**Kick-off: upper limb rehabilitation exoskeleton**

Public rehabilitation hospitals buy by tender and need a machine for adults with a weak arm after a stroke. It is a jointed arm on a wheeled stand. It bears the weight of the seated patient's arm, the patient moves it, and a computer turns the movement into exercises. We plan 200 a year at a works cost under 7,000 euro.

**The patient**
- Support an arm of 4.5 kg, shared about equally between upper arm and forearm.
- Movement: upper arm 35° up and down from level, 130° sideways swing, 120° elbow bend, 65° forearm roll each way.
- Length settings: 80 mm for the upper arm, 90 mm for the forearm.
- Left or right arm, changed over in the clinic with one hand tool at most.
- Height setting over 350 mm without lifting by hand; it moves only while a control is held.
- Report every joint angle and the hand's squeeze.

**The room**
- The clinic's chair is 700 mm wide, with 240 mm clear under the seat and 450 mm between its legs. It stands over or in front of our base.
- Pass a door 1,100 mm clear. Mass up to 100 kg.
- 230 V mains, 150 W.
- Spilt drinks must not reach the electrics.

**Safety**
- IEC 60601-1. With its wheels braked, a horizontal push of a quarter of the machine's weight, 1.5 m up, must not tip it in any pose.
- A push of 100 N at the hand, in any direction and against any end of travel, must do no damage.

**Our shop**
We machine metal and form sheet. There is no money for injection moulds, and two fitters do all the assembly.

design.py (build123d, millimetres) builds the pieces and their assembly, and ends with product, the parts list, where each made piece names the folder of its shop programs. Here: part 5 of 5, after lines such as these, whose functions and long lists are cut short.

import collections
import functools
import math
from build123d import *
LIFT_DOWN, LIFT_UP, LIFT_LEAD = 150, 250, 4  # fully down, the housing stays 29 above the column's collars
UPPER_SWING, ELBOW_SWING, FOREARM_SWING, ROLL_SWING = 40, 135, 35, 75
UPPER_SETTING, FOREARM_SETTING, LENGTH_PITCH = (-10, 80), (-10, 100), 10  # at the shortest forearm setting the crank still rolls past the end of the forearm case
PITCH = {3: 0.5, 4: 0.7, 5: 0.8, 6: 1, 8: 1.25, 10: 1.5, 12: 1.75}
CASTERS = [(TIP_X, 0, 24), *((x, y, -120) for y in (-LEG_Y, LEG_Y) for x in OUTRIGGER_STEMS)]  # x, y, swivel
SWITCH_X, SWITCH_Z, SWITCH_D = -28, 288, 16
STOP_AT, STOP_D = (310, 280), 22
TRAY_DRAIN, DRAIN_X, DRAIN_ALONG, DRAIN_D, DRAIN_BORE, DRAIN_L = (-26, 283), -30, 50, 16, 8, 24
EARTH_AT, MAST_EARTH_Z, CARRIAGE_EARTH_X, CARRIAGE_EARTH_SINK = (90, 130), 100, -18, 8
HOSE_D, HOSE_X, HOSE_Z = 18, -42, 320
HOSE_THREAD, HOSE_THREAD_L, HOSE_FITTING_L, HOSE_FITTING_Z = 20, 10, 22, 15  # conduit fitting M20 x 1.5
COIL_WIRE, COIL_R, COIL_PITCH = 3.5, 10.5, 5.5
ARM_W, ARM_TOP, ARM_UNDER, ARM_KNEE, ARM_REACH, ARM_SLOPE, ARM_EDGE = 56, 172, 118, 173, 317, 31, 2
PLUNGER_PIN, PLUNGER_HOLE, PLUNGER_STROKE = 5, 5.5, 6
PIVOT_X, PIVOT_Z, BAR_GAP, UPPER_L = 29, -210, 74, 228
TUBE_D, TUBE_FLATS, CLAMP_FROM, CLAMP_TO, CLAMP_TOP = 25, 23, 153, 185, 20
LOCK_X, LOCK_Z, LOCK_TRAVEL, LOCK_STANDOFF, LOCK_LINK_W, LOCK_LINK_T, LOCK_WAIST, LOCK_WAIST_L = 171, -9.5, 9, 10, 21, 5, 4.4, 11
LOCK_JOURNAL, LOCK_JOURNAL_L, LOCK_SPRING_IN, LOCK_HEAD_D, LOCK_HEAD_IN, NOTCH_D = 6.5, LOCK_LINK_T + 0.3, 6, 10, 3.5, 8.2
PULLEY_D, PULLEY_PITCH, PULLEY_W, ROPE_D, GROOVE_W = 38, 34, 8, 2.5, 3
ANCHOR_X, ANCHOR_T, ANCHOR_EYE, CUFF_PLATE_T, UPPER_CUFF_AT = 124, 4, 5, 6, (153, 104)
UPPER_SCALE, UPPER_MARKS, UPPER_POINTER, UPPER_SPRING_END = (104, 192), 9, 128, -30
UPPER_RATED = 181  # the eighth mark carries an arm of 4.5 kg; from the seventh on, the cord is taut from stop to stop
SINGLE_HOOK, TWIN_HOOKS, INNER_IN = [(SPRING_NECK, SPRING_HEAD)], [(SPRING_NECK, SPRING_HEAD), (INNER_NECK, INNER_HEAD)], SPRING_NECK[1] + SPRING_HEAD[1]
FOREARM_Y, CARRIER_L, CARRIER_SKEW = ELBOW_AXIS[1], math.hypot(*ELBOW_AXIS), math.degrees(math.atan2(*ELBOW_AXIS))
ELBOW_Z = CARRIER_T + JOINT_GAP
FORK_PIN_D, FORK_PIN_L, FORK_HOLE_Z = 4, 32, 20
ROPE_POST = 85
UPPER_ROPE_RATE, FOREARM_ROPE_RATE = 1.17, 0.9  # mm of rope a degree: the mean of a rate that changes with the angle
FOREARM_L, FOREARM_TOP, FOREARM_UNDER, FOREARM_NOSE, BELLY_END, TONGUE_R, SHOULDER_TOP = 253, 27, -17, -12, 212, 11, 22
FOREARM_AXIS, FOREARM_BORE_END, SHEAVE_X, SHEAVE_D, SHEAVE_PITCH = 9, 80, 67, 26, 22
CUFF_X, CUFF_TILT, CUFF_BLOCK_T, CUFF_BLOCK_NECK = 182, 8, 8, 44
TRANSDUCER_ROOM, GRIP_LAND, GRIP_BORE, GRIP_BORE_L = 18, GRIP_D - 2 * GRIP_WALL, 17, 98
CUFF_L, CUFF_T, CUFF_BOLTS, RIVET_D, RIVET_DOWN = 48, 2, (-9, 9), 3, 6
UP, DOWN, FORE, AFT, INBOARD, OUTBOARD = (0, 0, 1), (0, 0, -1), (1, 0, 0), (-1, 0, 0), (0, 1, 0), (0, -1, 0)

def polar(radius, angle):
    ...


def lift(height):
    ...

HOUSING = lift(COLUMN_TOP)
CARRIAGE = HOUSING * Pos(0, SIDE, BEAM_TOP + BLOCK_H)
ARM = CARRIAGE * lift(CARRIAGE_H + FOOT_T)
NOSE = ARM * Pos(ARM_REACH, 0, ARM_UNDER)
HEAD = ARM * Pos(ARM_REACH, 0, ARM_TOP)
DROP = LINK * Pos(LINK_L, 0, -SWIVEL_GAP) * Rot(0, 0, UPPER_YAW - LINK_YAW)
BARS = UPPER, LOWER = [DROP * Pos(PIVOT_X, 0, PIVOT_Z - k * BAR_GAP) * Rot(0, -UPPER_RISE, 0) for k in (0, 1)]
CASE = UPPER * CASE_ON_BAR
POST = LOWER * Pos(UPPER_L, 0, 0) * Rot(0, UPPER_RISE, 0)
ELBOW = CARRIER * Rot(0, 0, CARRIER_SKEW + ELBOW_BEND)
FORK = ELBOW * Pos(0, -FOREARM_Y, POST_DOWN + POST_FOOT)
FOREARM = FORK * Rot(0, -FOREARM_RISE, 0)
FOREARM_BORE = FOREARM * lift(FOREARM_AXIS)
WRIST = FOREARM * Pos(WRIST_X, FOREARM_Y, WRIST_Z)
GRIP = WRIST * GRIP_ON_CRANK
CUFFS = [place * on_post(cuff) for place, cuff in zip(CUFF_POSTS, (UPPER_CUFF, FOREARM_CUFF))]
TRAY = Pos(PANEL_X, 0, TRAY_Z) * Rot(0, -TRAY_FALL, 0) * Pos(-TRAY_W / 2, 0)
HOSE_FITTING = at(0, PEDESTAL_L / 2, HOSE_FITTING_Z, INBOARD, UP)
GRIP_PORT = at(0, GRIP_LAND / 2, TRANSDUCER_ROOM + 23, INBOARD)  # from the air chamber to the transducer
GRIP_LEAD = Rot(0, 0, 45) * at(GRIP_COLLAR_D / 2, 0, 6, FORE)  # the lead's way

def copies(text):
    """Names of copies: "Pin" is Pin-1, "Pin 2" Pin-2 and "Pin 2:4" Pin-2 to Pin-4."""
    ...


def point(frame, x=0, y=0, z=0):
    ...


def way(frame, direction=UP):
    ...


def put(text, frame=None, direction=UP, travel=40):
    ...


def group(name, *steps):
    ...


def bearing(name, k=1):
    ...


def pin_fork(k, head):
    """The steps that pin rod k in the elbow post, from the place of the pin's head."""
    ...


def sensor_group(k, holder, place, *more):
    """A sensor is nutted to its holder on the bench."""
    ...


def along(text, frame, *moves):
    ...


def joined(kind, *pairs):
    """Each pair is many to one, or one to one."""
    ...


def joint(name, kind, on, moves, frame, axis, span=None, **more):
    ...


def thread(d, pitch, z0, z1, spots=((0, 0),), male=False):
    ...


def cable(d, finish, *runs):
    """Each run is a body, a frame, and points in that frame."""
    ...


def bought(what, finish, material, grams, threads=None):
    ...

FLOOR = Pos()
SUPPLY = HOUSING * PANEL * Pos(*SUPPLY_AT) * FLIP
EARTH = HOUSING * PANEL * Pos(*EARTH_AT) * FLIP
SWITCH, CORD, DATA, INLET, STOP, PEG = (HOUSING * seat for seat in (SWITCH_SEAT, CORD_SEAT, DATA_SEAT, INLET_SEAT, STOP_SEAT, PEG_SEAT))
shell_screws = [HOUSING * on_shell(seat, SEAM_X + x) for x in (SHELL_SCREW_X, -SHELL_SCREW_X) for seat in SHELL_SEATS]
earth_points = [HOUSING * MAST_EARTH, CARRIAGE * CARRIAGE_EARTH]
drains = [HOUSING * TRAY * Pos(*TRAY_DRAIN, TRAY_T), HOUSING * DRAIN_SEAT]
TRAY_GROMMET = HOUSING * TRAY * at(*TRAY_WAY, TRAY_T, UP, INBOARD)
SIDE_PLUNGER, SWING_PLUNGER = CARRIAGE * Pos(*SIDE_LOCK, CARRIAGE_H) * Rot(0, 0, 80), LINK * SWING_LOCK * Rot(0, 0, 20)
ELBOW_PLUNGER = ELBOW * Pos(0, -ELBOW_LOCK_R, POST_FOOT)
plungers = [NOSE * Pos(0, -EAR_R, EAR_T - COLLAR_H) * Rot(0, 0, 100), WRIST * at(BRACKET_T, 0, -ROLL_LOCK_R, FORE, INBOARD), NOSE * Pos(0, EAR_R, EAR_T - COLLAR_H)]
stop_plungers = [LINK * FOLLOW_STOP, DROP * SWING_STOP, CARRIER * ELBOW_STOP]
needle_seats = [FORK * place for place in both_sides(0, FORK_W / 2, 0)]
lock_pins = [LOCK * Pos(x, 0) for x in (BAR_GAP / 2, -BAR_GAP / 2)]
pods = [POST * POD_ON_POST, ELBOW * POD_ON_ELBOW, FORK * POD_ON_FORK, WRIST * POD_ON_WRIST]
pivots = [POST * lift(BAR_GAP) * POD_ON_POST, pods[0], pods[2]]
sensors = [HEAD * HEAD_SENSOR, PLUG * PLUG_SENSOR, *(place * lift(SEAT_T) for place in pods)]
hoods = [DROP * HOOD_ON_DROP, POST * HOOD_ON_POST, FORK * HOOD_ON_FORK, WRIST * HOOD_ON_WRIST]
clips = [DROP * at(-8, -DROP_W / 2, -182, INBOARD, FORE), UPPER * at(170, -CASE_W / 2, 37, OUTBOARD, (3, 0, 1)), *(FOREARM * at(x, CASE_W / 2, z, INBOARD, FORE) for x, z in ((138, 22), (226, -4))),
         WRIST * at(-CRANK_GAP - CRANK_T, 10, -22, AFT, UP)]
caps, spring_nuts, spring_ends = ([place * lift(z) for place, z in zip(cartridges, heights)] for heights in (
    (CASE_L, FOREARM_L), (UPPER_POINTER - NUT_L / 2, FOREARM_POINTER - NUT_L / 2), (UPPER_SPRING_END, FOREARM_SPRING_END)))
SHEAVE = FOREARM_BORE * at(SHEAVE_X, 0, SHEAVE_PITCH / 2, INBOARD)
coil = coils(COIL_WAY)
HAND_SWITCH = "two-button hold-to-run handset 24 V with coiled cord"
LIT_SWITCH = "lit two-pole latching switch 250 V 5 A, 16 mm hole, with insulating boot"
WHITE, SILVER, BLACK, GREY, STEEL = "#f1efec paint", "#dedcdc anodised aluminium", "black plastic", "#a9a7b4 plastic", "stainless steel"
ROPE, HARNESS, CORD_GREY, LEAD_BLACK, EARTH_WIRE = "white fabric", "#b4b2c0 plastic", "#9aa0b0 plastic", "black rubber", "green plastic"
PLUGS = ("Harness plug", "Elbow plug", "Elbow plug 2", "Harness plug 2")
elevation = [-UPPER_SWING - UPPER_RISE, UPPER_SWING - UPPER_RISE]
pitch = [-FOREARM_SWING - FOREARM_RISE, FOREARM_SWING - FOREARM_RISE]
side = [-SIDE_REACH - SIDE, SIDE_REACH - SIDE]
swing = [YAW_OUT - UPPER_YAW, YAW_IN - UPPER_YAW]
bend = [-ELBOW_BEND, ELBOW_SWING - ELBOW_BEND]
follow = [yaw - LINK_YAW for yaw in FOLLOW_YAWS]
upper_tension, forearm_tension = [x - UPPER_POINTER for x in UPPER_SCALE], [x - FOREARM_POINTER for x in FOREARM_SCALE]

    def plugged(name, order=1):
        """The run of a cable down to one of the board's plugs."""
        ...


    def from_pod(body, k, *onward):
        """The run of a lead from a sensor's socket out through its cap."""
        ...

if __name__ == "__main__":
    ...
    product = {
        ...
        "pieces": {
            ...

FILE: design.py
            "Switch lens": bought(LIT_SWITCH, "#12c48b plastic", "PC", 1),
            "Data plug": bought("four-pole M16 panel socket with its plug", "#77757f plastic", "zinc", 45, thread(SWITCH_D, 1, 0, -10, male=True)),
            **{name: bought("panel ring nut M16x1", BLACK, "PA6", 1, thread(SWITCH_D, 1, 0, 4)) for name in ("Ring nut", "Drain nut")},
            "Stop button": bought("latching stop button 22 mm, normally closed, 24 V 10 A", "red plastic", "PA6 V0", 40, thread(STOP_D, 1, 0, -14, male=True)),
            "Stop button nut": bought("panel ring nut M22x1", BLACK, "PA6", 2, thread(STOP_D, 1, 0, 6)),
            "Handset": bought(HAND_SWITCH, "#e9e6e8 plastic", "ABS", 80),
            "Handset clip": bought(HAND_SWITCH, GREY, "ABS", 6),
            "Handset keys": bought(HAND_SWITCH, GREY, "ABS", 4),
            "Cord grommet": bought("rubber strain-relief grommet for a 5 cord in a 12 hole", "black rubber", "rubber", 1),
            "Arm grommet": bought("split rubber grommet for a 16 hole", "black rubber", "rubber", 1),
        },
        "bodies": {name: copies(text) for name, text in {
            "base": "Base spine",  # with the castors, which swivel and roll but are drawn braked
            "column middle": "Column middle",
            "lift spindle": "Lift spindle",
            "housing": "Column inner, Lift motor, Mast foot, Mast, Cross beam, Mast screw 1:4, Rail, Rail screw 1:10, Rail buffer 1:2, Panel, Panel screw 1:4, Standoff 1:6, Main board, Board screw 1:6, "
                       "Motor grommet, Drip gutter, Gutter seal, Gutter rivet 1:6, Gutter grommet, Drain fitting 1:2, Drain nut 1:2, Face washer 1:2, "
                       "Power supply, Supply screw 1:2, Earth screw, Earth nut 1:2, Bonding screw, Hose clip, Clip screw, Shell block 1:4, Block screw 1:12, Shell post 1:2, Rear post 1:2, "
                       "Front shell, Rear shell, Shell screw 1:12, Power switch, Switch lens, Data plug, "
                       "Ring nut 1:2, Stop button, Stop button nut, Mains inlet, Inlet screw 1:2, Inlet nut 1:2, Cord grommet, Handset peg, Peg washer, Peg screw, Handset, Handset clip, Handset keys",
            "swing arm": "Rail block, Carriage, Hose fitting, Bonding screw 2, Carriage screw 1:4, Side plunger, Foot plate, Foot grommet, Arm screw 1:4, Foot screw 1:4, Swing arm, Arm cover, Arm cover screw 1:4, Arm grommet, Nose bumper, Guard hub, "
                         "Guard pad, Guard dowel, Guard stud, Star knob, Guard nut, Lock collar, Collar screw 1:5, Plunger, Plunger 3, Head cap, Cap grommet, Head lid, Lid screw 1:3, Nose bearing outer 1:2, Nose spacer, Angle sensor, Sensor nut",
            "side pin": "Side plunger pin",
            "follow pin": "Plunger pin",
            "left follow pin": "Plunger pin 3",
            "follow stop pin": "Stop plunger pin",
            "swing stop pin": "Stop plunger pin 2",
            "elbow stop pin": "Stop plunger pin 3",
            "head link": "Head link, Shoulder spindle, Swivel spindle, Spindle screw 1:6, Nose bearing inner 1:2, Swivel bearing inner 1:2, Spindle washer 1:2, Spindle nut 1:2, Stop plunger, Lock bush 1:2, Link cap, Swivel plunger, "
                         "Nose sleeve, Swivel sleeve, Link cap ring, Sensor shaft 1:2",
            "swing pin": "Swivel plunger pin",
            "drop link": "Swivel barrel, Stop plunger 2, Swivel bearing outer 1:2, Swivel spacer, Swivel plug, Plug screw 1:2, Angle sensor 2, Outer cheek, Inner cheek, Cheek screw 1:8, Cheek tie, Tie screw 1:2, "
                         "Hub stop pin, Hub buffer 1:2, Keeper pin 1:2, Cheek bearing outer 1:4, Lock bush 3:4, Sensor nut 2, Harness plug, Tie saddle 1:2, Saddle screw 1:2, Cable tie 1:2, Cable clip",
            "upper bar": "Bar hub, Outer bar, Flange screw 1:4, Rod stop screw, Shoulder pin, Pivot washer 4, Shoulder screw, Cheek bearing inner 1:2, Pulley bush, Pulley bearing inner, "
                         "Case stand, Stand screw 1:2, Spring case, Case screw 1:2, Case cap, Cap set screw, Thrust washer, Lock spring, Cable clip 2",
            "lower bar": "Bar hub 2, Outer bar 2, Flange screw 5:8, Rod stop screw 2, Shoulder pin 2, Pivot washer 5, Shoulder screw 2, Cheek bearing inner 3:4, Slot disc, Lock spring 2, "
                         "Cord anchor, Anchor screw 1:2, Cuff plate, Upper post, Cuff dowel 1:4, Cuff stud 1:2, Cuff nut 1:2, Upper shell, Cuff screw 1:2, Upper band, Upper strap, Cuff rivet 1:2, Upper pad, Cuff buckle",
            "shoulder pulley": "Shoulder pulley, Pulley bearing outer",
            "upper lock pin": "Lock pin, Lock washer, Lock screw",
            "lower lock pin": "Lock pin 2, Lock washer 2, Lock screw 2",
            "lock link": "Lock link, Lock knob, Knob screw",
            "upper adjuster": "Upper adjuster, Collar nut",
            "upper nut": "Upper nut, Pointer 1:2, Upper spring, Inner spring",
            "upper rope end": "Upper plug, Spring sheath",
            "upper rod": "Sliding rod, Pivot pin, Pivot washer, Pivot screw, Pivot bearing inner 1:2, Pivot spacer 1:2",
            "lower rod": "Sliding rod 2, Pivot pin 2, Pivot washer 2, Pivot screw 2, Pivot bearing inner 3:4, Pivot spacer 3:4, Sensor shaft 3",
            "elbow post": "Elbow post, Pivot bearing outer 1:4, Sensor seat, Seat ring, Seat screw 1:2, Angle sensor 3, Sensor nut 3, Sensor cap, Sensor grommet, Elbow plug, Tie saddle 3:4, Saddle screw 3:4, Cable tie 3:4, "
                          "Elbow carrier, Post screw, Elbow spindle, Post dowel 1:2, Elbow bearing inner 1:2, Elbow sleeve, Elbow washer, Elbow nut, Sensor shaft 4, Elbow buffer, Stop plunger 3, Lock bush 5:6",
            "forearm post": "Forearm post, Elbow barrel, Elbow bearing outer 1:2, Elbow spacer, Elbow cap, Elbow cap screw 1:3, Post screw 2, Post pin, Fork buffer, Buffer screw 1:2, Forearm bearing outer 1:2, "
                            "Sensor seat 2:3, Seat ring 2:3, Seat screw 3:6, Angle sensor 4:5, Sensor nut 4:5, Sensor cap 2:3, Sensor grommet 2:3, Elbow plug 2, Tie saddle 5:6, Saddle screw 5:6, Cable tie 5:6, Post dowel 3:4, Elbow plunger",
            "elbow pin": "Elbow plunger pin",
            "forearm": "Forearm case, Forearm pin, Pivot washer 3, Pivot screw 3, Forearm bearing inner 1:2, Fork washer 1:2, Sensor shaft 5, Pulley pin, Case cap 2, Cap set screw 2, Thrust washer 2, Cuff block, "
                       "Cuff dowel 5:8, Cuff stud 3, Cuff nut 3, Slide gib 1:2, Gib screw 1:6, Cuff post, Clamp stud, Cuff shell, Cuff screw 3:4, Cuff band, Cuff strap, Cuff rivet 3:4, Cuff pad, Cuff buckle 2, Cable clip 3:4",
            "forearm pulley": "Forearm pulley",
            "forearm adjuster": "Forearm adjuster, Collar nut 2",
            "forearm nut": "Spring nut, Pointer 3:4, Forearm spring",
            "forearm rope end": "Rope plug",
            "clamp lever": "Clamp lever",
            "wrist bracket": "Wrist bracket, Roll stop pin, Wrist bearing outer 1:2, Sensor seat 4, Seat ring 4, Seat screw 7:8, Angle sensor 6, Sensor nut 6, Sensor cap 4, Sensor grommet 4, Plunger 2, "
                             "Harness plug 2, Tie saddle 7:8, Saddle screw 7:8, Cable tie 7:8, Bracket tie",
            "roll pin": "Plunger pin 2",
            "grip": "Grip crank, Wrist pin, Wrist washer, Pivot screw 4, Wrist bearing inner 1:2, Wrist sleeve, Sensor shaft 6, Grip core, Grip sleeve, Pressure transducer, Grip grommet, Grip screw 1:2, Cable clip 5",
        }.items()},
        "joins": [
            *joined("weld", ("Mast foot, Cross beam", "Mast"), ("Base spine", "Leg tube")),  # MIG fillets; under the ballast the seam lies flush in the tube's round corner
            *joined("weld", ("Outrigger 1:2", "Leg tube")),  # MIG, 3 all round, in a jig that holds the five castors' seats in one plane
            *joined("weld", ("Stem boss 1:2", "Outrigger"), ("Stem boss 3:4", "Outrigger 2")),  # MIG, round both ends, ground flush
            *joined("press", ("Tube plug 1:2", "Outrigger"), ("Tube plug 3:4", "Outrigger 2")),
            *joined("press", ("Lock bush 1:2", "Head link"), ("Lock bush 3:4", "Swivel barrel"), ("Lock bush 5:6", "Elbow carrier"), ("Post dowel 1:2", "Elbow post"),
                    ("Post dowel 3:4, Post pin, Forearm bearing outer 1:2", "Forearm post"), ("Pulley pin, Cuff dowel 5:6", "Forearm case"), ("Roll stop pin", "Wrist bracket"),
                    ("Cuff dowel 1:2", "Outer bar 2"), ("Cuff dowel 3:4", "Upper post"), ("Cuff dowel 7:8", "Cuff post"), ("Guard dowel", "Swing arm")),
            *joined("press", ("Hub buffer 1:2", "Hub stop pin")),  # stretched onto their pin
            *joined("press", ("Standoff 1:6", "Panel")),  # self-clinching
            *joined("press", ("Foot grommet, Cap grommet, Grip grommet, Motor grommet, Gutter grommet", "Foot plate, Head cap, Grip core, Mast foot, Drip gutter"), ("Sensor grommet 1:4", "Sensor cap 1:4"),
                    ("Link cap, Head link", "Link cap ring"), ("Sensor seat 1:4, Sensor cap 1:4", "Seat ring 1:4")),  # squeezed rubber
            *joined("glue", ("Cheek bearing outer 1:4", "Inner cheek, Outer cheek"), ("Hub stop pin, Keeper pin 1:2", "Inner cheek"), ("Pivot bearing outer 1:4", "Elbow post"),
                    ("Wrist bearing outer 1:2", "Wrist bracket"), (bearing("Pulley"), "Pulley bush, Shoulder pulley"), ("Spring sheath", "Upper plug")),  # retaining compound
            *joined("glue", ("Collar nut 1:2", "Upper adjuster, Forearm adjuster"), ("Spindle nut 1:2", "Shoulder spindle, Swivel spindle"), ("Elbow nut", "Elbow spindle"), ("Shoulder screw 1:2", "Shoulder pin 1:2"),
                    ("Pivot screw 1:4", "Pivot pin 1:2, Forearm pin, Wrist pin"), ("Lock screw 1:2", "Lock pin 1:2"), ("Rod stop screw 1:2", "Outer bar 1:2"), ("Pointer 1:2", "Upper nut"),
                    ("Pointer 3:4", "Spring nut"), ("Stop plunger 1:3", "Head link, Swivel barrel, Elbow carrier"),
                    ("Cuff stud 1:3, Clamp stud", "Outer bar 2, Upper post, Forearm case, Cuff post")),  # screwed, with a threadlocker that a key undoes
            *joined("glue", ("Nose bumper", "Swing arm"), ("Cable clip 1:2, Cable clip 5", "Outer cheek, Case stand, Grip crank"), ("Cable clip 3:4", "Forearm case"),
                    ("Upper band, Cuff band", "Upper shell, Cuff shell"), ("Upper strap, Cuff strap", "Upper band, Cuff band"), ("Drip gutter", "Panel")),  # adhesive tape, which seals the gutter
            *joined("glue", ("Drip gutter, Mast", "Gutter seal")),
            *joined("tie", ("Cable tie 1:8, Bracket tie", "Tie saddle 1:8, Wrist bracket"), *((f"Cable tie {2 * k - 1}:{2 * k}", name) for k, name in enumerate(PLUGS, 1))),
            *joined("glue", ("Grip sleeve", "Grip core")),  # silicone adhesive on both lands seals the air chamber
            *joined("glue", ("Upper pad, Cuff pad", "Upper strap, Cuff strap")),  # self-adhesive hook-and-loop: the pads peel off for washing
            *joined("rests", ("Handset", "Handset peg")),
        ],
        "joints": [
            joint("lift", "slide", "base", "housing", HOUSING, UP, [-LIFT_DOWN, LIFT_UP]),
            joint("middle stage", "slide", "base", "column middle", HOUSING, UP, [-LIFT_DOWN / 2, LIFT_UP / 2]),
            joint("lift spindle", "hinge", "housing", "lift spindle", HOUSING * lift(-40), UP),
            joint("side", "slide", "housing", "swing arm", CARRIAGE, INBOARD, side, after={"side lock": PLUNGER_STROKE}, holds_by=copies("Side plunger pin, Cross beam")),
            joint("side lock", "slide", "swing arm", "side pin", SIDE_PLUNGER, UP, [0, PLUNGER_STROKE]),
            joint("shoulder follow", "hinge", "swing arm", "head link", NOSE, UP, follow),

            joint("follow lock", "slide", "swing arm", "follow pin", plungers[0], UP, [-PLUNGER_STROKE, 0], holds_by=copies("Plunger pin, Plunger")),
            joint("left follow lock", "slide", "swing arm", "left follow pin", plungers[2], UP, [-PLUNGER_STROKE, 0], holds_by=copies("Plunger pin 3, Plunger 3")),
            *(joint(f"{name} stop", "slide", body, f"{name} stop pin", stop_plungers[k - 1], UP, [0, PLUNGER_STROKE], holds_by=copies(f"Stop plunger pin {k}, Stop plunger {k}"))
              for k, name, body in ((1, "follow", "head link"), (2, "swing", "drop link"), (3, "elbow", "elbow post"))),
            joint("shoulder swing", "hinge", "head link", "drop link", DROP, UP, swing),
            joint("swing lock", "slide", "head link", "swing pin", SWING_PLUNGER, UP, [-PLUNGER_STROKE, 0], holds_by=copies("Swivel plunger pin, Swivel plunger")),
            joint("shoulder elevation", "hinge", "drop link", "upper bar", UPPER, OUTBOARD, elevation, after={"upper length": 0}, holds_by="hand"),  # the upper spring bears the weight, the patient steers
            joint("lower bar", "hinge", "drop link", "lower bar", LOWER, OUTBOARD),
            joint("shoulder pulley", "hinge", "upper bar", "shoulder pulley", UPPER, OUTBOARD),
            joint("length lock", "slide", "upper bar", "upper lock pin", lock_pins[0], DOWN, [0, LOCK_TRAVEL], after={"upper length": 0}),
            joint("lower lock", "slide", "lower bar", "lower lock pin", lock_pins[1], DOWN),
            joint("lock link", "hinge", "upper lock pin", "lock link", lock_pins[0], DOWN),
            joint("upper length", "slide", "upper bar", "upper rod", UPPER, FORE, list(UPPER_SETTING), after={"length lock": LOCK_TRAVEL, "shoulder elevation": 0}, holds_by=copies("Lock pin, Sliding rod")),
            joint("lower length", "slide", "lower bar", "lower rod", LOWER, FORE),
            joint("post pivot", "hinge", "upper rod", "elbow post", POST * lift(BAR_GAP), OUTBOARD),
            joint("upper adjuster", "hinge", "upper bar", "upper adjuster", caps[0], DOWN, [360 * x / PITCH[8] for x in upper_tension]),
            joint("upper tension", "slide", "upper bar", "upper nut", spring_nuts[0], UP, upper_tension),
            joint("upper rope", "slide", "upper bar", "upper rope end", spring_ends[0], UP, [UPPER_ROPE_RATE * a for a in elevation]),
            joint("elbow", "hinge", "elbow post", "forearm post", ELBOW * lift(ELBOW_Z), UP, bend),
            joint("elbow lock", "slide", "forearm post", "elbow pin", ELBOW_PLUNGER, UP, [-PLUNGER_STROKE, 0], after={"elbow": bend[0]}, holds_by=copies("Elbow plunger pin, Elbow plunger")),
            joint("forearm pitch", "hinge", "forearm post", "forearm", FORK, OUTBOARD, pitch, holds_by="hand"),  # the forearm spring bears the weight, the patient steers
            joint("forearm pulley", "hinge", "forearm", "forearm pulley", SHEAVE, UP),
            joint("forearm adjuster", "hinge", "forearm", "forearm adjuster", caps[1], DOWN, [360 * x / PITCH[8] for x in forearm_tension]),
            joint("forearm tension", "slide", "forearm", "forearm nut", spring_nuts[1], UP, forearm_tension),
            joint("forearm rope", "slide", "forearm", "forearm rope end", spring_ends[1], UP, [FOREARM_ROPE_RATE * a for a in pitch]),
            joint("forearm clamp", "screw", "forearm", "clamp lever", FOREARM * Pos(CUFF_X, FOREARM_Y, FOREARM_UNDER), DOWN, [0, 90], pitch=PITCH[6]),  # a quarter turn frees it, but it unscrews right out
            joint("forearm length", "slide", "forearm", "wrist bracket", WRIST, FORE, list(FOREARM_SETTING), after={"forearm clamp": 90}, holds_by=copies("Clamp lever, Wrist bracket")),
            joint("forearm roll", "hinge", "wrist bracket", "grip", WRIST, FORE, [-ROLL_SWING, ROLL_SWING], holds_by="hand"),
            joint("roll lock", "slide", "wrist bracket", "roll pin", plungers[1], UP, [-PLUNGER_STROKE, 0], holds_by=copies("Plunger pin 2, Plunger 2")),
        ],
        "stops": [{"joint": name, "at": end, "between": copies(pair)} for name, ends, *met in (
            ("side", side, "Rail block, Rail buffer", "Rail block, Rail buffer 2"),
            ("shoulder follow", follow, "Head link, Guard pad", "Stop plunger pin, Lock collar"),
            ("shoulder swing", swing, "Stop plunger pin 2, Head link"),
            ("shoulder elevation", elevation, "Bar hub, Hub buffer", "Bar hub 2, Hub buffer"),
            ("upper length", UPPER_SETTING, "Sliding rod, Rod stop screw"),
            ("elbow", bend, "Elbow barrel, Elbow buffer", "Elbow barrel, Stop plunger pin 3"),
            ("forearm pitch", pitch, "Forearm case, Fork buffer"),
            ("forearm length", FOREARM_SETTING, "Wrist bracket, Clamp stud"),
            ("forearm roll", (-ROLL_SWING, ROLL_SWING), "Grip crank, Roll stop pin"),
        ) for end, pair in zip(ends, met * 2)],
        "loops": [
            {"between": ["lower rod", "elbow post"], "at": point(POST), "axis": way(POST, OUTBOARD)},
            {"between": ["lower lock pin", "lock link"], "at": point(lock_pins[1], z=LOCK_LINK_T / 2), "axis": way(LOWER, OUTBOARD)},
        ],
        "couples": [
            {"follows": "middle stage", "drive": "lift", "ratio": 0.5, "between": copies("Column middle, Column inner"), "unit": True},
            {"follows": "lift spindle", "drive": "lift", "ratio": 360 / LIFT_LEAD / 2, "between": copies("Lift spindle, Column middle"), "unit": True},  # of the column's two nested screws, one is drawn
            {"follows": "upper tension", "drive": "upper adjuster", "ratio": PITCH[8] / 360, "between": copies("Upper nut, Upper adjuster")},
            {"follows": "forearm tension", "drive": "forearm adjuster", "ratio": PITCH[8] / 360, "between": copies("Spring nut, Forearm adjuster")},
            {"follows": "upper rope", "drive": "shoulder elevation", "ratio": UPPER_ROPE_RATE, "cable": True},  # at the lower marks the cords go slack toward the upper stops, and their keepers hold them
            {"follows": "forearm rope", "drive": "forearm pitch", "ratio": FOREARM_ROPE_RATE, "cable": True},
        ],
        "springs": [
            {"copy": "Upper spring-1", "from": ["upper rope end", point(spring_ends[0])], "to": ["upper nut", point(spring_nuts[0])]},
            {"copy": "Inner spring-1", "from": ["upper rope end", point(spring_ends[0], z=INNER_IN)], "to": ["upper nut", point(spring_nuts[0], z=-INNER_IN)]},
            {"copy": "Forearm spring-1", "from": ["forearm rope end", point(spring_ends[1])], "to": ["forearm nut", point(spring_nuts[1])]},
            *({"copy": f"Lock spring-{k + 1}", "from": ["lock link", point(place)], "to": [f"{bar} bar", point(place, z=-LOCK_STANDOFF - LOCK_SPRING_IN)]}
              for k, (place, bar) in enumerate(zip(lock_pins, ("upper", "lower")))),
        ],
        "drives": [{"joint": "lift", "by": copies("Lift motor, Lift spindle"), "rated": 2000, "peak": 2000, "speed": 17, "brake": True}],  # the brake is the self-locking screw
        "tools": [{"on": on, "at": point(place, z=CUFF_T), "payload_kg": kg} for on, place, kg in zip(("Upper shell-1", "Cuff shell-1"), CUFFS, (2.3, 2.2))],  # the patient's arm of 4.5 kg lies in the two cuffs
        "carries": [{"on": ["Upper shell-1"], "newtons": 23}, {"on": ["Cuff shell-1"], "newtons": 22}],
        "spec": {"grams": 75000, "volts": 230, "watts": 150,
                 "flows": [{"of": "air", "bar": 0.5, "in": point(GRIP * GRIP_PORT, z=-2), "out": point(GRIP, z=TRANSDUCER_ROOM + 10), "bore": 2}]},  # shut-in air: the squeeze's pressure reaches the transducer, but nothing flows
        # Rails
        #   230 V 0.8 A: C14 inlet with two T2A fuses, two-pole switch, power supply; 0.75 mm2.
        #   Earth: inlet to the panel's stud, and from there to the supply and to the mast's screw, which leads on to the column and the carriage. Ring lugs and toothed washers are left out
        #   24 V 6.3 A: power supply to the board's J1 (AWG 16, JST VH 10 A).
        #   5 V 0.15 A from the board's regulator U1 for the sensors; 3.3 V 0.05 A from U2 for the controller.
        # Lift motor, 24 V, 5 A at its rated load: relays K1 and K2 (10 A) reverse it and short it at rest; J3, AWG 16. Its end switches are in the column, and its screw locks itself.
        #   It returns through the chopper Q1 and the shunt R3, which U7 amplifies to 0.4 V an ampere. Q1 waits off: the controller sees which button is held, lets the relay settle, and ramps
        #   the motor up in 0.5 s. Upward it holds it under 5.5 A, downward under 1.5 A (250 N); either way a step of 0.2 A (100 N) in the running current stops it within 50 ms. Fuse F1 6.3 A.
        # Stop button: J2, in series with the relays' contacts and coils. Handset: J4, feeds the two relay coils while a button is held. Dividers bring all three to the controller.
        # Six angle sensors and the grip's transducer, 5 V 15 mA each, each on a plug of its own: seven 12-bit inputs on J6, by the nine-core harness and its D-sub couplings.
        # Computer: USB on J5, by the panel socket. Its wires reach only the far side of the isolator U5 (5 kV), which the isolated converter U8 (4 kV) feeds. The cart is a unit of its own. The mains cord is left out
        "cables": [
            cable(ROPE_D, ROPE, ("upper rope end", spring_ends[0], (0, 0, 4), (0, 0, -9)), ("upper bar", UPPER, *((x, 0, z) for x, z in (polar(PULLEY_PITCH / 2, a) for a in (114, 160, 206, 252)))),
                  ("lower bar", LOWER * Pos(ANCHOR_X, 0, CLAMP_TOP), (-22, 0, 10), (-6, 0, 5.5), (-1, 0, 2), (-5, 0, -1.5), (-11, 0, 1), (-15, 0, 7))),  # braided Dyneema cord, breaking at 5 kN
            cable(3 * ROPE_D, ROPE, ("lower bar", LOWER * Pos(ANCHOR_X, 0, CLAMP_TOP), (-12, 0, 7), (-25, 0, 11))),  # its knot and tail
            cable(ROPE_D, ROPE, ("lower bar", LOWER * Pos(ANCHOR_X, 0, CLAMP_TOP), (-24, 0, 12), (-32, 0, 16), (-41, 0, 22))),
            cable(ROPE_D, ROPE, ("forearm rope end", spring_ends[1], (0, 0, 4), (0, 0, -6)),
                  ("forearm", FOREARM_BORE * Pos(SHEAVE_X, 0, SHEAVE_PITCH / 2), *((x, 0, z) for x, z in (polar(SHEAVE_PITCH / 2, a) for a in (270, 242, 214)))),
                  ("forearm post", FORK * lift(ROPE_POST), (8, 0, -7), *((x, 0, z) for x, z in (polar((FORK_PIN_D + ROPE_D) / 2, a) for a in (30, 110, 190, 260))), (7, 0, -6))),
            *(run for dz, colour in ((4, "brown plastic"), (-4, "blue plastic")) for run in (
                cable(2.5, colour, ("housing", INLET, (-7, -dz, -24), (-14, -dz, -34)), ("housing", HOUSING, (-30, 90, 160 + dz), (-41, 40, 180 + dz), (-47, -200, 266 + dz)), ("housing", SWITCH, (-3, dz, -50), (-3, dz, -28))),
                cable(2.5, colour, ("housing", SWITCH, (3, dz, -28), (3, dz, -50)), ("housing", HOUSING, (-44, -200, 286 + dz), (-48, -60, 286 + dz), (-41, 40, 284 + dz)),
                      ("housing", SUPPLY, (-72, -26 - dz, 34), (-72, -26 - dz, 16))))),
            cable(2.5, EARTH_WIRE, ("housing", INLET, (0, 10, -24), (-4, 10, -40)), ("housing", EARTH, (22, 0, 9), (4, 0, 3.2))),
            cable(2.5, EARTH_WIRE, ("housing", EARTH, (0, -3.5, 3.2), (0, -30, 14)), ("housing", SUPPLY, (-84, 40, 48), (-74, -4, 40), (-72, -12, 16))),
            cable(2.5, EARTH_WIRE, ("housing", EARTH, (-4, 0, 3.2), (-22, 8, 9)), ("housing", earth_points[0], (0, 0, 16), (0, 0, 2.2))),
            cable(2.5, EARTH_WIRE, ("housing", HOUSING, (0, 31.3, MAST_EARTH_Z - 4), (0, 33, 70), (-36, 32, 50), (-36, -32, 42), (-3.2, -52, 26), (-3.2, -52, 14), (-3.2, -52, -10), (-3.2, -50, -28), (-3.2, -40, -40))),
            cable(2.5, EARTH_WIRE, ("housing", HOUSING, (0, 31.3, MAST_EARTH_Z + 4), (-20, 34, 150), (-34, 24, 200), (-34, -50, 266)), ("housing", TRAY_GROMMET, (4, 0, -14), (4, 0, -5), (4, 0, 3)),
                  ("housing", HOUSING, (-37, -66, 313), (HOSE_X, -48, HOSE_Z - 3), (HOSE_X, -10, HOSE_Z - 4))),
            cable(2.5, EARTH_WIRE, ("swing arm", CARRIAGE, (-2, 36, 20), (-3, 18, 20), (-8.5, 6, 23.5), (CARRIAGE_EARTH_X + 4, 0, 23.5))),
            cable(5, LEAD_BLACK, ("housing", SUPPLY, (-72, 14, 16), (-80, 14, 40)), ("housing", HOUSING, (-41, 36, 244), (-41, -40, 254)), plugged("supply")),
            cable(5, LEAD_BLACK, ("housing", STOP, (-9.5, 0, -36), (-40, 6, -36)), ("housing", HOUSING, (-41, 160, 232), (-41, 40, 226), (-41, -40, 232)), plugged("stop")),
            cable(5, LEAD_BLACK, ("housing", HOUSING, (2, -40, -40), (2, -50, -28), (2, -52, -10), (2, -52, 14), (2, -54, 40), (-20, -100, 160)), plugged("motor")),
            cable(4, LEAD_BLACK, ("housing", DATA, (0, 0, -18), (0, 0, -45)), plugged("data")),
            cable(5, CORD_GREY, ("housing", HOUSING, coil[0]), ("housing", CORD, (0, 0, 10), (0, 0, 3), (0, 0, -6), (0, 0, -25)), ("housing", HOUSING, (-24, -220, 176)), plugged("handset")),
            cable(COIL_WIRE, CORD_GREY, ("housing", HOUSING, *coil)),
            cable(COIL_WIRE, CORD_GREY, ("housing", HOUSING, coil[-1], (-64, -314, 126), (-62, -304, 140), (-68, -294, 139), (-80, -291, 134))),
            cable(6, LEAD_BLACK, ("housing", DATA, (0, 0, 62), (0, 0, 72)), ("housing", HOUSING, (-48, -262, -16), (-84, -160, -50), (-95, 60, -140)), ("base", FLOOR, (-210, 180, 160), (-270, 260, 12), (-285, 460, 3), (-160, 570, 3))),
            cable(13, "white rubber", ("housing", drains[0], (0, 0, -12), (0, 0, -40)), ("housing", HOUSING, (DRAIN_X, 285, 196)), ("housing", drains[1], (0, 0, -28), (0, 0, -12))),  # the gutter's drain hose, of bore 10, drawn as a cable
            cable(6, HARNESS, plugged("harness", -1), ("housing", HOUSING, (-26, -174, 270), (-32, -102, 272)), ("housing", TRAY_GROMMET, (-2.5, 0, -8), (-2.5, 0, 4)),
                  ("housing", HOUSING, (-38, -70, 323), (HOSE_X, -52, 328), (HOSE_X, -10, HOSE_Z + 2))),
            cable(HOSE_D, BLACK, ("housing", HOUSING, (HOSE_X, -10, HOSE_Z), (HOSE_X, 40, HOSE_Z), (HOSE_X, 86, HOSE_Z + 2), (HOSE_X + 1, 130, 356), (-35, 98, 396), (-10, 40, 403), (0, -20, 405)),
                  ("swing arm", CARRIAGE * HOSE_FITTING, (-3, 0, 64), (0, 0, HOSE_FITTING_L + 4), (0, 0, 6))),  # corrugated hose round the harness, the follow sensor's lead and an earth wire, drawn as one cable
            cable(6, HARNESS, ("swing arm", CARRIAGE, (0, 36, HOSE_FITTING_Z), (2.5, 18, 13), (2.5, 5, 18), (2.5, 0, 31)), ("swing arm", ARM, (2.5, 0, 4), (2.5, 0, 26), (16, 0, 50), (90, 0, 95), (ARM_KNEE, 0, 143), (208, 4, 145), (220, 24, 145), (220, 36, 145), (208, 62, 124),
                  (202, 66, 60), (206, 44, 4)), ("drop link", DROP, (-56, 76, -74), (-44, 30, -44), (-35.5, 4, -48), (-35, 0, -68), (-35, 0, -98))),
            cable(3, HARNESS, ("swing arm", HEAD, (0, -5, 32.5), (0, 8, 32.5), (0, 15, 28), (0, 20, 26), (0, 34, 26), (-30, 44, 4), (-82, 44, -20)),
                  ("swing arm", ARM, (220, 36, 148.5), (220, 22, 148.5), (208, 2, 149), (ARM_KNEE, 0, 147), (88, 0, 99), (13, 0, 53), (-3, 0, 26), (-4, 0, 4)),
                  ("swing arm", CARRIAGE, (-4, 0, 29), (-4, 5, 17), (-4, 18, 13), (0, 36, HOSE_FITTING_Z))),  # it joins the harness in the hose, and goes on to its plug
            cable(3, HARNESS, ("drop link", DROP, (0, 7, -127.3), (0, 5, -148), (-10, 0, -166), (-27, 0, -172), (-32, 0, -162))),
            cable(5, HARNESS, ("drop link", DROP, (-36, 0, -162), (-33, -10, -177), (-16, -23, -182), (0, -23, -182), (46, -20, -185)), ("upper bar", UPPER, (36, -29, 19), (66, -52, 6), (112, -44, 14), (158, -19, 33), (176, -19, 39), (222, -38, 59)),
                  ("elbow post", POST, (32, -58, 160), (44, -44, 150), (10, -26, 104), (0, -26, 81))),
            cable(3, HARNESS, from_pod("elbow post", 0, (0, -20, 36), (10, -27, 24)), ("elbow post", POST, (26, -29, 26), (16, -29, 29))),
            cable(5, HARNESS, ("elbow post", POST, (16, -25, 29), (27, -25, 22), (27, -24, 0), (17, -22, -20), (9, -21, -38), (26, -21, -90), (20, -19, -130), (0, -12, -146), (-20, -4, -130), (-22, 8, -100), (-8, 22, -83), (14, 22, -82)),
                  ("forearm post", FORK, (0, 21, -85), (16, 21, -97), (23, 8, -109), (23, -12, -107), (23, -20, -90))),
            cable(3, HARNESS, from_pod("forearm post", 1, (6, -24, 35)), ("forearm post", FORK, (20, 46, -58), (21, 42, -70), (21, 32, -71))),
            cable(3, HARNESS, from_pod("forearm post", 2, (-16, -4, 36)), ("forearm post", FORK, (14, 44, -40), (18, 42, -64), (19, 32, -69))),
            cable(4, HARNESS, ("forearm post", FORK, (24, 32, -75), (27, 44, -72), (30, 47, -54), (29, 33, -18)), ("forearm", FOREARM, (29, 24, 18), (46, 20, 42), (78, 19, 26), (102, 19, 20), (130, 19, 22), (146, 19, 22), (190, 19, -2), (220, 19, -4), (232, 19, -4), (240, 20, -6)),
                  ("wrist bracket", WRIST, (-134, -44, -75), (-140, -40, -124), (-160, -36, -150), (-163, -26, -128), (-136, -8, -101), (-111, 0, -94))),
            cable(5, HARNESS, ("wrist bracket", WRIST, (-47, 0, -94), (20, -4, -91), (56, -18, -58), (64, -24, -40), (40, -25, -28), (6, -25, -18)),
                  ("grip", WRIST, (-22, -23, 2), (-44, -6, 8), (-34, 12, 6), (-16, 10, -12), (-15, 10, -40), (-34, 12, -55)), ("grip", GRIP, (30, 22, 6), (*polar(23, 45), 6), (*polar(2, 45), 6))),
            cable(3, HARNESS, from_pod("wrist bracket", 3), ("wrist bracket", WRIST, (74, 10, -16), (74, 16, -46), (30, 10, -88), (-47, 4, -94))),
        ],
        "show": [
            {"move": {"lift": 25, "upper adjuster": 360 * (UPPER_RATED - UPPER_POINTER) / PITCH[8], "upper length": 0}, "seconds": 1.5},
            {"move": {"shoulder elevation": 32, "shoulder swing": 25, "shoulder follow": 20, "forearm pitch": 18, "upper length": 0}, "seconds": 1.3},
            {"move": {"forearm roll": 60, "upper length": 0}, "seconds": 0.6},
            {"move": {"shoulder elevation": -22, "shoulder swing": -25, "shoulder follow": -10, "elbow": 90, "forearm pitch": -15, "forearm roll": -45, "upper length": 0}, "seconds": 1.6},
            {"move": {"lift": 0, "shoulder elevation": 0, "shoulder swing": 0, "shoulder follow": 0, "elbow": 0, "forearm pitch": 0, "forearm roll": 0, "upper adjuster": 0, "upper length": 0}, "seconds": 1.5},
        ],
        "order": [
            put("Leg tube"), put("Base spine", FLOOR, FORE), put("Outrigger", FLOOR, OUTBOARD), put("Outrigger 2", FLOOR, INBOARD), put("Stem boss 1:4", FLOOR, UP, 50),
            *(put(f"Caster {k}, Caster wheels {k}, Caster tyre {2 * k - 1}:{2 * k}", FLOOR, DOWN) for k in range(1, len(CASTERS) + 1)),
            put("Tube plug, Tube plug 3", FLOOR, AFT), put("Tube plug 2, Tube plug 4", FLOOR, FORE),
            put("Caster nut", FLOOR), put("Ballast", FLOOR), put("Ballast screw 1:4", FLOOR, UP, 50),
            put("Column outer, Column middle, Column inner, Lift motor, Lift spindle", FLOOR), put("Column screw 1:4", FLOOR, DOWN, 70),
            put("Cover post 1:4", FLOOR), put("Base cover", FLOOR, UP, 650), put("Cover screw 1:4", FLOOR),
            group("chassis", put("Mast foot"), put("Mast", FLOOR), put("Cross beam", FLOOR)),
            put("@chassis", FLOOR), put("Mast screw 1:4", FLOOR), put("Motor grommet", FLOOR), put("Bonding screw", FLOOR, INBOARD),
            put("Rail", FLOOR), put("Rail screw 1:10", FLOOR), put("Rail block", FLOOR, OUTBOARD, 220), put("Rail buffer 1:2", FLOOR),
            group("electrics", put("Panel"), put("Standoff 1:6", FLOOR, FORE), put("Main board", FLOOR, AFT), put("Board screw 1:6", FLOOR, AFT), put("Power supply", FLOOR, AFT),
                  put("Supply screw 1:2", FLOOR, FORE), put("Earth screw", FLOOR, FORE), put("Earth nut", FLOOR, AFT), put("Earth nut 2", FLOOR, AFT), put("Shell block 1:4", FLOOR, AFT),
                  put("Block screw 1:8", FLOOR, FORE), put("Shell post 1:2", FLOOR, FORE), put("Block screw 9:10", FLOOR, AFT), put("Rear post 1:2", FLOOR, AFT), put("Block screw 11:12", FLOOR, FORE)),
            put("@electrics", FLOOR, FORE, 120), put("Panel screw 1:4", FLOOR, FORE),
            group("gutter", put("Drip gutter"), put("Drain fitting", TRAY), put("Drain nut", TRAY, DOWN), put("Gutter grommet", TRAY)),
            put("@gutter", FLOOR, AFT, 120), put("Gutter rivet 1:6", FLOOR, FORE), {**put("Gutter seal"), "in_place": "poured"}, put("Hose clip", FLOOR, UP, 80), put("Clip screw", FLOOR, AFT),
            group("carriage", put("Carriage"), put("Hose fitting", FLOOR, INBOARD), put("Bonding screw 2", FLOOR)),
            put("@carriage", FLOOR), put("Carriage screw 1:4", FLOOR), put("Side plunger, Side plunger pin", FLOOR, UP, 80),
            group("swing arm", put("Swing arm"), put("Foot plate", FLOOR, DOWN), put("Foot grommet", FLOOR, DOWN), put("Arm screw 1:4", FLOOR, DOWN), put("Arm cover", FLOOR, INBOARD), put("Arm cover screw 1:4", FLOOR, INBOARD),
                  put("Arm grommet", FLOOR, INBOARD), put("Nose bumper", FLOOR, FORE), put("Guard dowel", FLOOR, DOWN), put("Lock collar", FLOOR, DOWN), put("Collar screw 1:5", FLOOR, DOWN), put("Plunger, Plunger pin", FLOOR, UP, 80),
                  put("Plunger 3, Plunger pin 3", FLOOR, UP, 80), put(bearing("Nose"), FLOOR, UP, 60), put("Nose spacer, Nose sleeve", FLOOR, UP, 60), put(bearing("Nose", 2), FLOOR)),
            put("@swing arm", FLOOR), put("Foot screw 1:4", FLOOR),
            group("guard", put("Guard hub"), put("Guard pad", FLOOR), put("Guard stud", FLOOR)),
            put("@guard", FLOOR, DOWN, 110), put("Star knob", FLOOR, UP, 60), put("Guard nut", FLOOR),
            group("link cap", put("Link cap"), put("Link cap ring", FLOOR, DOWN)),
            group("head link", put("Head link"), put("Shoulder spindle", FLOOR, DOWN, 120), put("Spindle screw 1:3", FLOOR, DOWN), put("Swivel spindle", FLOOR, UP, 140), put("Spindle screw 4:6", FLOOR),
                  put("Lock bush 1:2", FLOOR), put("Stop plunger, Stop plunger pin", FLOOR, DOWN), put("@link cap", FLOOR), put("Swivel plunger, Swivel plunger pin", FLOOR)),
            put("@head link", FLOOR, DOWN, 90), put("Spindle washer", FLOOR), put("Spindle nut", FLOOR),
            sensor_group(1, "Head cap", sensors[0]), put("@Head cap", FLOOR), put("Cap grommet", FLOOR, INBOARD), put("Head lid", FLOOR), put("Lid screw 1:3", FLOOR, UP, 50),
            group("swivel", put("Swivel barrel"), put("Lock bush 3:4", FLOOR), put(bearing("Swivel"), FLOOR, DOWN, 140), put("Swivel spacer, Swivel sleeve", FLOOR, DOWN, 140),
                  put(bearing("Swivel", 2), FLOOR, DOWN, 80), along("Stop plunger 2, Stop plunger pin 2", DROP, (0, 0, -16), (0, 50, 0))),
            put("@swivel", FLOOR, DOWN, 120), put("Spindle washer 2", FLOOR, DOWN, 70), put("Spindle nut 2", FLOOR, DOWN, 70),
            sensor_group(2, "Swivel plug", sensors[1]), put("@Swivel plug", FLOOR, DOWN, 70), put("Plug screw 1:2", FLOOR, DOWN),
            group("inner cheek", put("Inner cheek"), *(put(bearing("Cheek", n), DROP, OUTBOARD) for n in (1, 3)), put("Hub stop pin, Keeper pin 1:2", DROP, OUTBOARD),
                  put("Hub buffer", DROP, OUTBOARD, 70), put("Hub buffer 2", DROP, OUTBOARD)),
            group("outer cheek", put("Outer cheek"), *(put(bearing("Cheek", n), DROP, INBOARD) for n in (2, 4))),
            group("pulley", put("Shoulder pulley"), put(bearing("Pulley"), DROP, INBOARD), put("Pulley bush", DROP, INBOARD)),
            group("upper bar", put("Bar hub"), put("Outer bar", UPPER, FORE), put("Flange screw 1:4", UPPER, FORE, 160), put("@pulley", UPPER, AFT)),
            group("lower bar", put("Bar hub 2"), put("Outer bar 2", LOWER, FORE), put("Flange screw 5:8", LOWER, FORE, 160), put("Slot disc", LOWER, AFT), put("Cord anchor", LOWER), put("Anchor screw 1:2", LOWER),
                  put("Cuff dowel 1:2, Cuff stud", LOWER, DOWN)),
            put("@inner cheek", DROP, INBOARD), put("Cheek screw 5:8", DROP, INBOARD), put("Cheek tie", DROP, OUTBOARD), put("Tie screw 2", DROP, INBOARD), put("Shoulder pin 1:2", DROP, INBOARD, 80),
            put("@upper bar", DROP, OUTBOARD, 70), put("@lower bar", DROP, OUTBOARD, 70),  # each stack is threaded onto its pin, and the outer cheek closes it
            put("@outer cheek", DROP, OUTBOARD), put("Cheek screw 1:4, Tie screw", DROP, OUTBOARD), put("Pivot washer 4:5", DROP, OUTBOARD), put("Shoulder screw 1:2", DROP, OUTBOARD),
            put("Sliding rod 1:2", UPPER, FORE, 140), put("Rod stop screw 1:2", DROP, INBOARD), put("Lock pin 1:2", DROP, INBOARD, 60), put("Lock spring 1:2", DROP, OUTBOARD),
            group("lock link", put("Lock link"), put("Lock knob", DROP, OUTBOARD), put("Knob screw", DROP, INBOARD)),
            put("@lock link", DROP, OUTBOARD), put("Lock washer 1:2", DROP, OUTBOARD), put("Lock screw 1:2", DROP, OUTBOARD),
            put("Case stand", UPPER), put("Stand screw 1:2", UPPER, UP, 80), put("Spring case", CASE), put("Case screw 1:2", CASE, UP, 50),
            group("elbow post", put("Elbow post"), put("Post dowel 1:2", FLOOR, DOWN)),
            put("@elbow post", UPPER, FORE), *pin_fork(1, pivots[0]), *pin_fork(2, pivots[1]),
            group("carrier", put("Elbow carrier"), put("Lock bush 5:6", FLOOR), put("Elbow spindle", FLOOR, DOWN, 60), put("Elbow buffer", FLOOR), put("Stop plunger 3, Stop plunger pin 3", FLOOR, DOWN)),
            group("elbow barrel", put("Elbow barrel"), put(bearing("Elbow"), FLOOR), put("Elbow spacer, Elbow sleeve", FLOOR), put(bearing("Elbow", 2), FLOOR), put("Elbow plunger, Elbow plunger pin", FLOOR)),
            put("@carrier", FLOOR, DOWN, 50), put("Post screw", FLOOR, DOWN, 50), put("@elbow barrel", FLOOR, UP, 55), put("Elbow washer", FLOOR), put("Elbow nut", FLOOR), put("Elbow cap", FLOOR), put("Elbow cap screw 1:3", FLOOR),
            group("cuff block", put("Cuff block"), put("Slide gib 1:2", FOREARM, DOWN), put("Gib screw 1:6", FOREARM, DOWN)),
            group("forearm", put("Forearm case"), put("Forearm pulley", FOREARM), put("Pulley pin", FOREARM, OUTBOARD), put("Cuff dowel 5:6, Cuff stud 3", FOREARM, DOWN),
                  put("@cuff block", FOREARM, DOWN), put("Cuff nut 3", FOREARM, DOWN)),
            group("forearm post", put("Forearm post"), put("Post dowel 3:4", FLOOR, DOWN), put("Fork buffer", FORK, FORE), put("Buffer screw 1:2", FORK, FORE), put("Post pin", FORK, OUTBOARD),
                  put("@forearm", FOREARM, FORE), put("Fork washer 1:2", FORK, AFT), *(put(bearing("Forearm", k), place) for k, place in enumerate(needle_seats, 1)),
                  put("Forearm pin", pivots[2]), put("Pivot washer 3", pivots[2], DOWN), put("Pivot screw 3", pivots[2], DOWN)),
            put("@forearm post", FLOOR, UP, 45), put("Post screw 2", FLOOR, DOWN, 50),
            *(step for k, name, frame, travel, stack in ((1, "Upper", CASE, 260, ("Upper nut", "Inner spring", "Upper spring", "Spring sheath", "Upper plug")),
                                                         (2, "Forearm", FOREARM, 140, ("Spring nut", "Forearm spring", "Rope plug"))) for step in (
                group(f"{name} cartridge", put(f"Case cap {k}"), put(f"Thrust washer {k}", frame, FORE), put(f"{name} adjuster", frame, FORE, 130), put(f"Collar nut {k}", frame, AFT, 130),
                      *(put(piece, frame, AFT, 170) for piece in stack)),  # the spring's maker cones its ends over nut and plug
                put(f"@{name} cartridge", frame, FORE, travel), put(f"Cap set screw {k}", frame, DOWN), put(f"Pointer {2 * k - 1}", frame, OUTBOARD), put(f"Pointer {2 * k}", frame, INBOARD))),
            group("grip", put("Grip core"), put("Grip sleeve", GRIP, UP, 140), put("Pressure transducer", GRIP, DOWN), put("Grip grommet", GRIP * GRIP_LEAD)),
            group("wrist", put("Wrist bracket"), put("Roll stop pin", WRIST, AFT), put(bearing("Wrist", 2), WRIST, FORE), put("Wrist sleeve", WRIST, FORE), put(bearing("Wrist"), WRIST, FORE), put("Wrist pin", WRIST, FORE),
                  along("Grip crank", WRIST, (-12, 0, 0), (0, 90, 0)), put("Wrist washer", WRIST, AFT), put("Pivot screw 4", WRIST, AFT), put("@grip", GRIP), put("Grip screw 1:2", GRIP, DOWN, 50),
                  put("Plunger 2, Plunger pin 2", WRIST, FORE)),
            group("cuff post", put("Cuff post"), put("Cuff dowel 7:8, Clamp stud", FOREARM, DOWN)),
            put("@wrist", WRIST, FORE, 170), put("@cuff post", FOREARM), put("Clamp lever", WRIST, DOWN),
            *(step for k, place in enumerate(pods, 1) for step in (
                sensor_group(k + 2, f"Sensor seat {k}", place, put(f"Seat ring {k}", place)), put(f"@Sensor seat {k}", place), put(f"Seat screw {2 * k - 1}:{2 * k}", place), put(f"Sensor cap {k}", place),
                put(f"Sensor grommet {k}", place))),
            *(step for k, (name, place) in enumerate(zip(PLUGS, hoods), 1) for step in (
                put(f"Tie saddle {2 * k - 1}:{2 * k}", place), put(f"Saddle screw {2 * k - 1}:{2 * k}", place), put(name, place), {**put(f"Cable tie {2 * k - 1}:{2 * k}"), "in_place": "tied"})),
            {**put("Bracket tie"), "in_place": "tied"}, *(put(f"Cable clip {k}", place, UP, 15) for k, place in enumerate(clips, 1)),
            group("upper post", put("Upper post"), put("Cuff dowel 3:4, Cuff stud 2", LOWER, DOWN)),
            put("Cuff plate", LOWER, DOWN), put("Cuff nut", LOWER, DOWN), put("@upper post", LOWER), put("Cuff nut 2", LOWER, DOWN),
            *(step for k, (name, place) in enumerate(zip(("Upper", "Cuff"), CUFFS), 1) for step in (
                put(f"{name} shell", place), put(f"Cuff screw {2 * k - 1}:{2 * k}", place), group(f"strap {k}", put(f"Cuff buckle {k}"), {**put(f"{name} strap"), "in_place": "threaded"}, put(f"{name} band", place, AFT, 60)),
                put(f"@strap {k}", place, UP, 70), put(f"Cuff rivet {2 * k - 1}", place, INBOARD, 15), put(f"Cuff rivet {2 * k}", place, OUTBOARD, 15), put(f"{name} pad", place, AFT, 80))),
            group("rear shell", put("Rear shell"), put("Power switch, Switch lens", SWITCH), put("Ring nut", SWITCH, DOWN), put("Data plug", DATA), put("Ring nut 2", DATA, DOWN, 25), put("Stop button", STOP, UP, 50),
                  put("Stop button nut", STOP, DOWN, 50), put("Mains inlet", INLET), put("Inlet screw 1:2", INLET), put("Inlet nut 1:2", INLET, DOWN), put("Cord grommet", CORD),
                  put("Handset peg", PEG), put("Peg washer", PEG, DOWN), put("Peg screw", PEG, DOWN), put("Drain fitting 2", drains[1]), put("Drain nut 2", drains[1], DOWN, 30)),
            put("@rear shell", FLOOR, AFT, 80), put("Front shell", FLOOR, FORE, 70),
            *(put(f"Shell screw {k}", place) for k, place in enumerate(shell_screws, 1)), put("Face washer 1:2", FLOOR, FORE), put("Shell screw 9:10", FLOOR, FORE), put("Shell screw 11:12", FLOOR, AFT),
            along("Handset, Handset clip, Handset keys", FLOOR, (0, 0, 2.5), (-40, 0, 0)),
        ],
    }
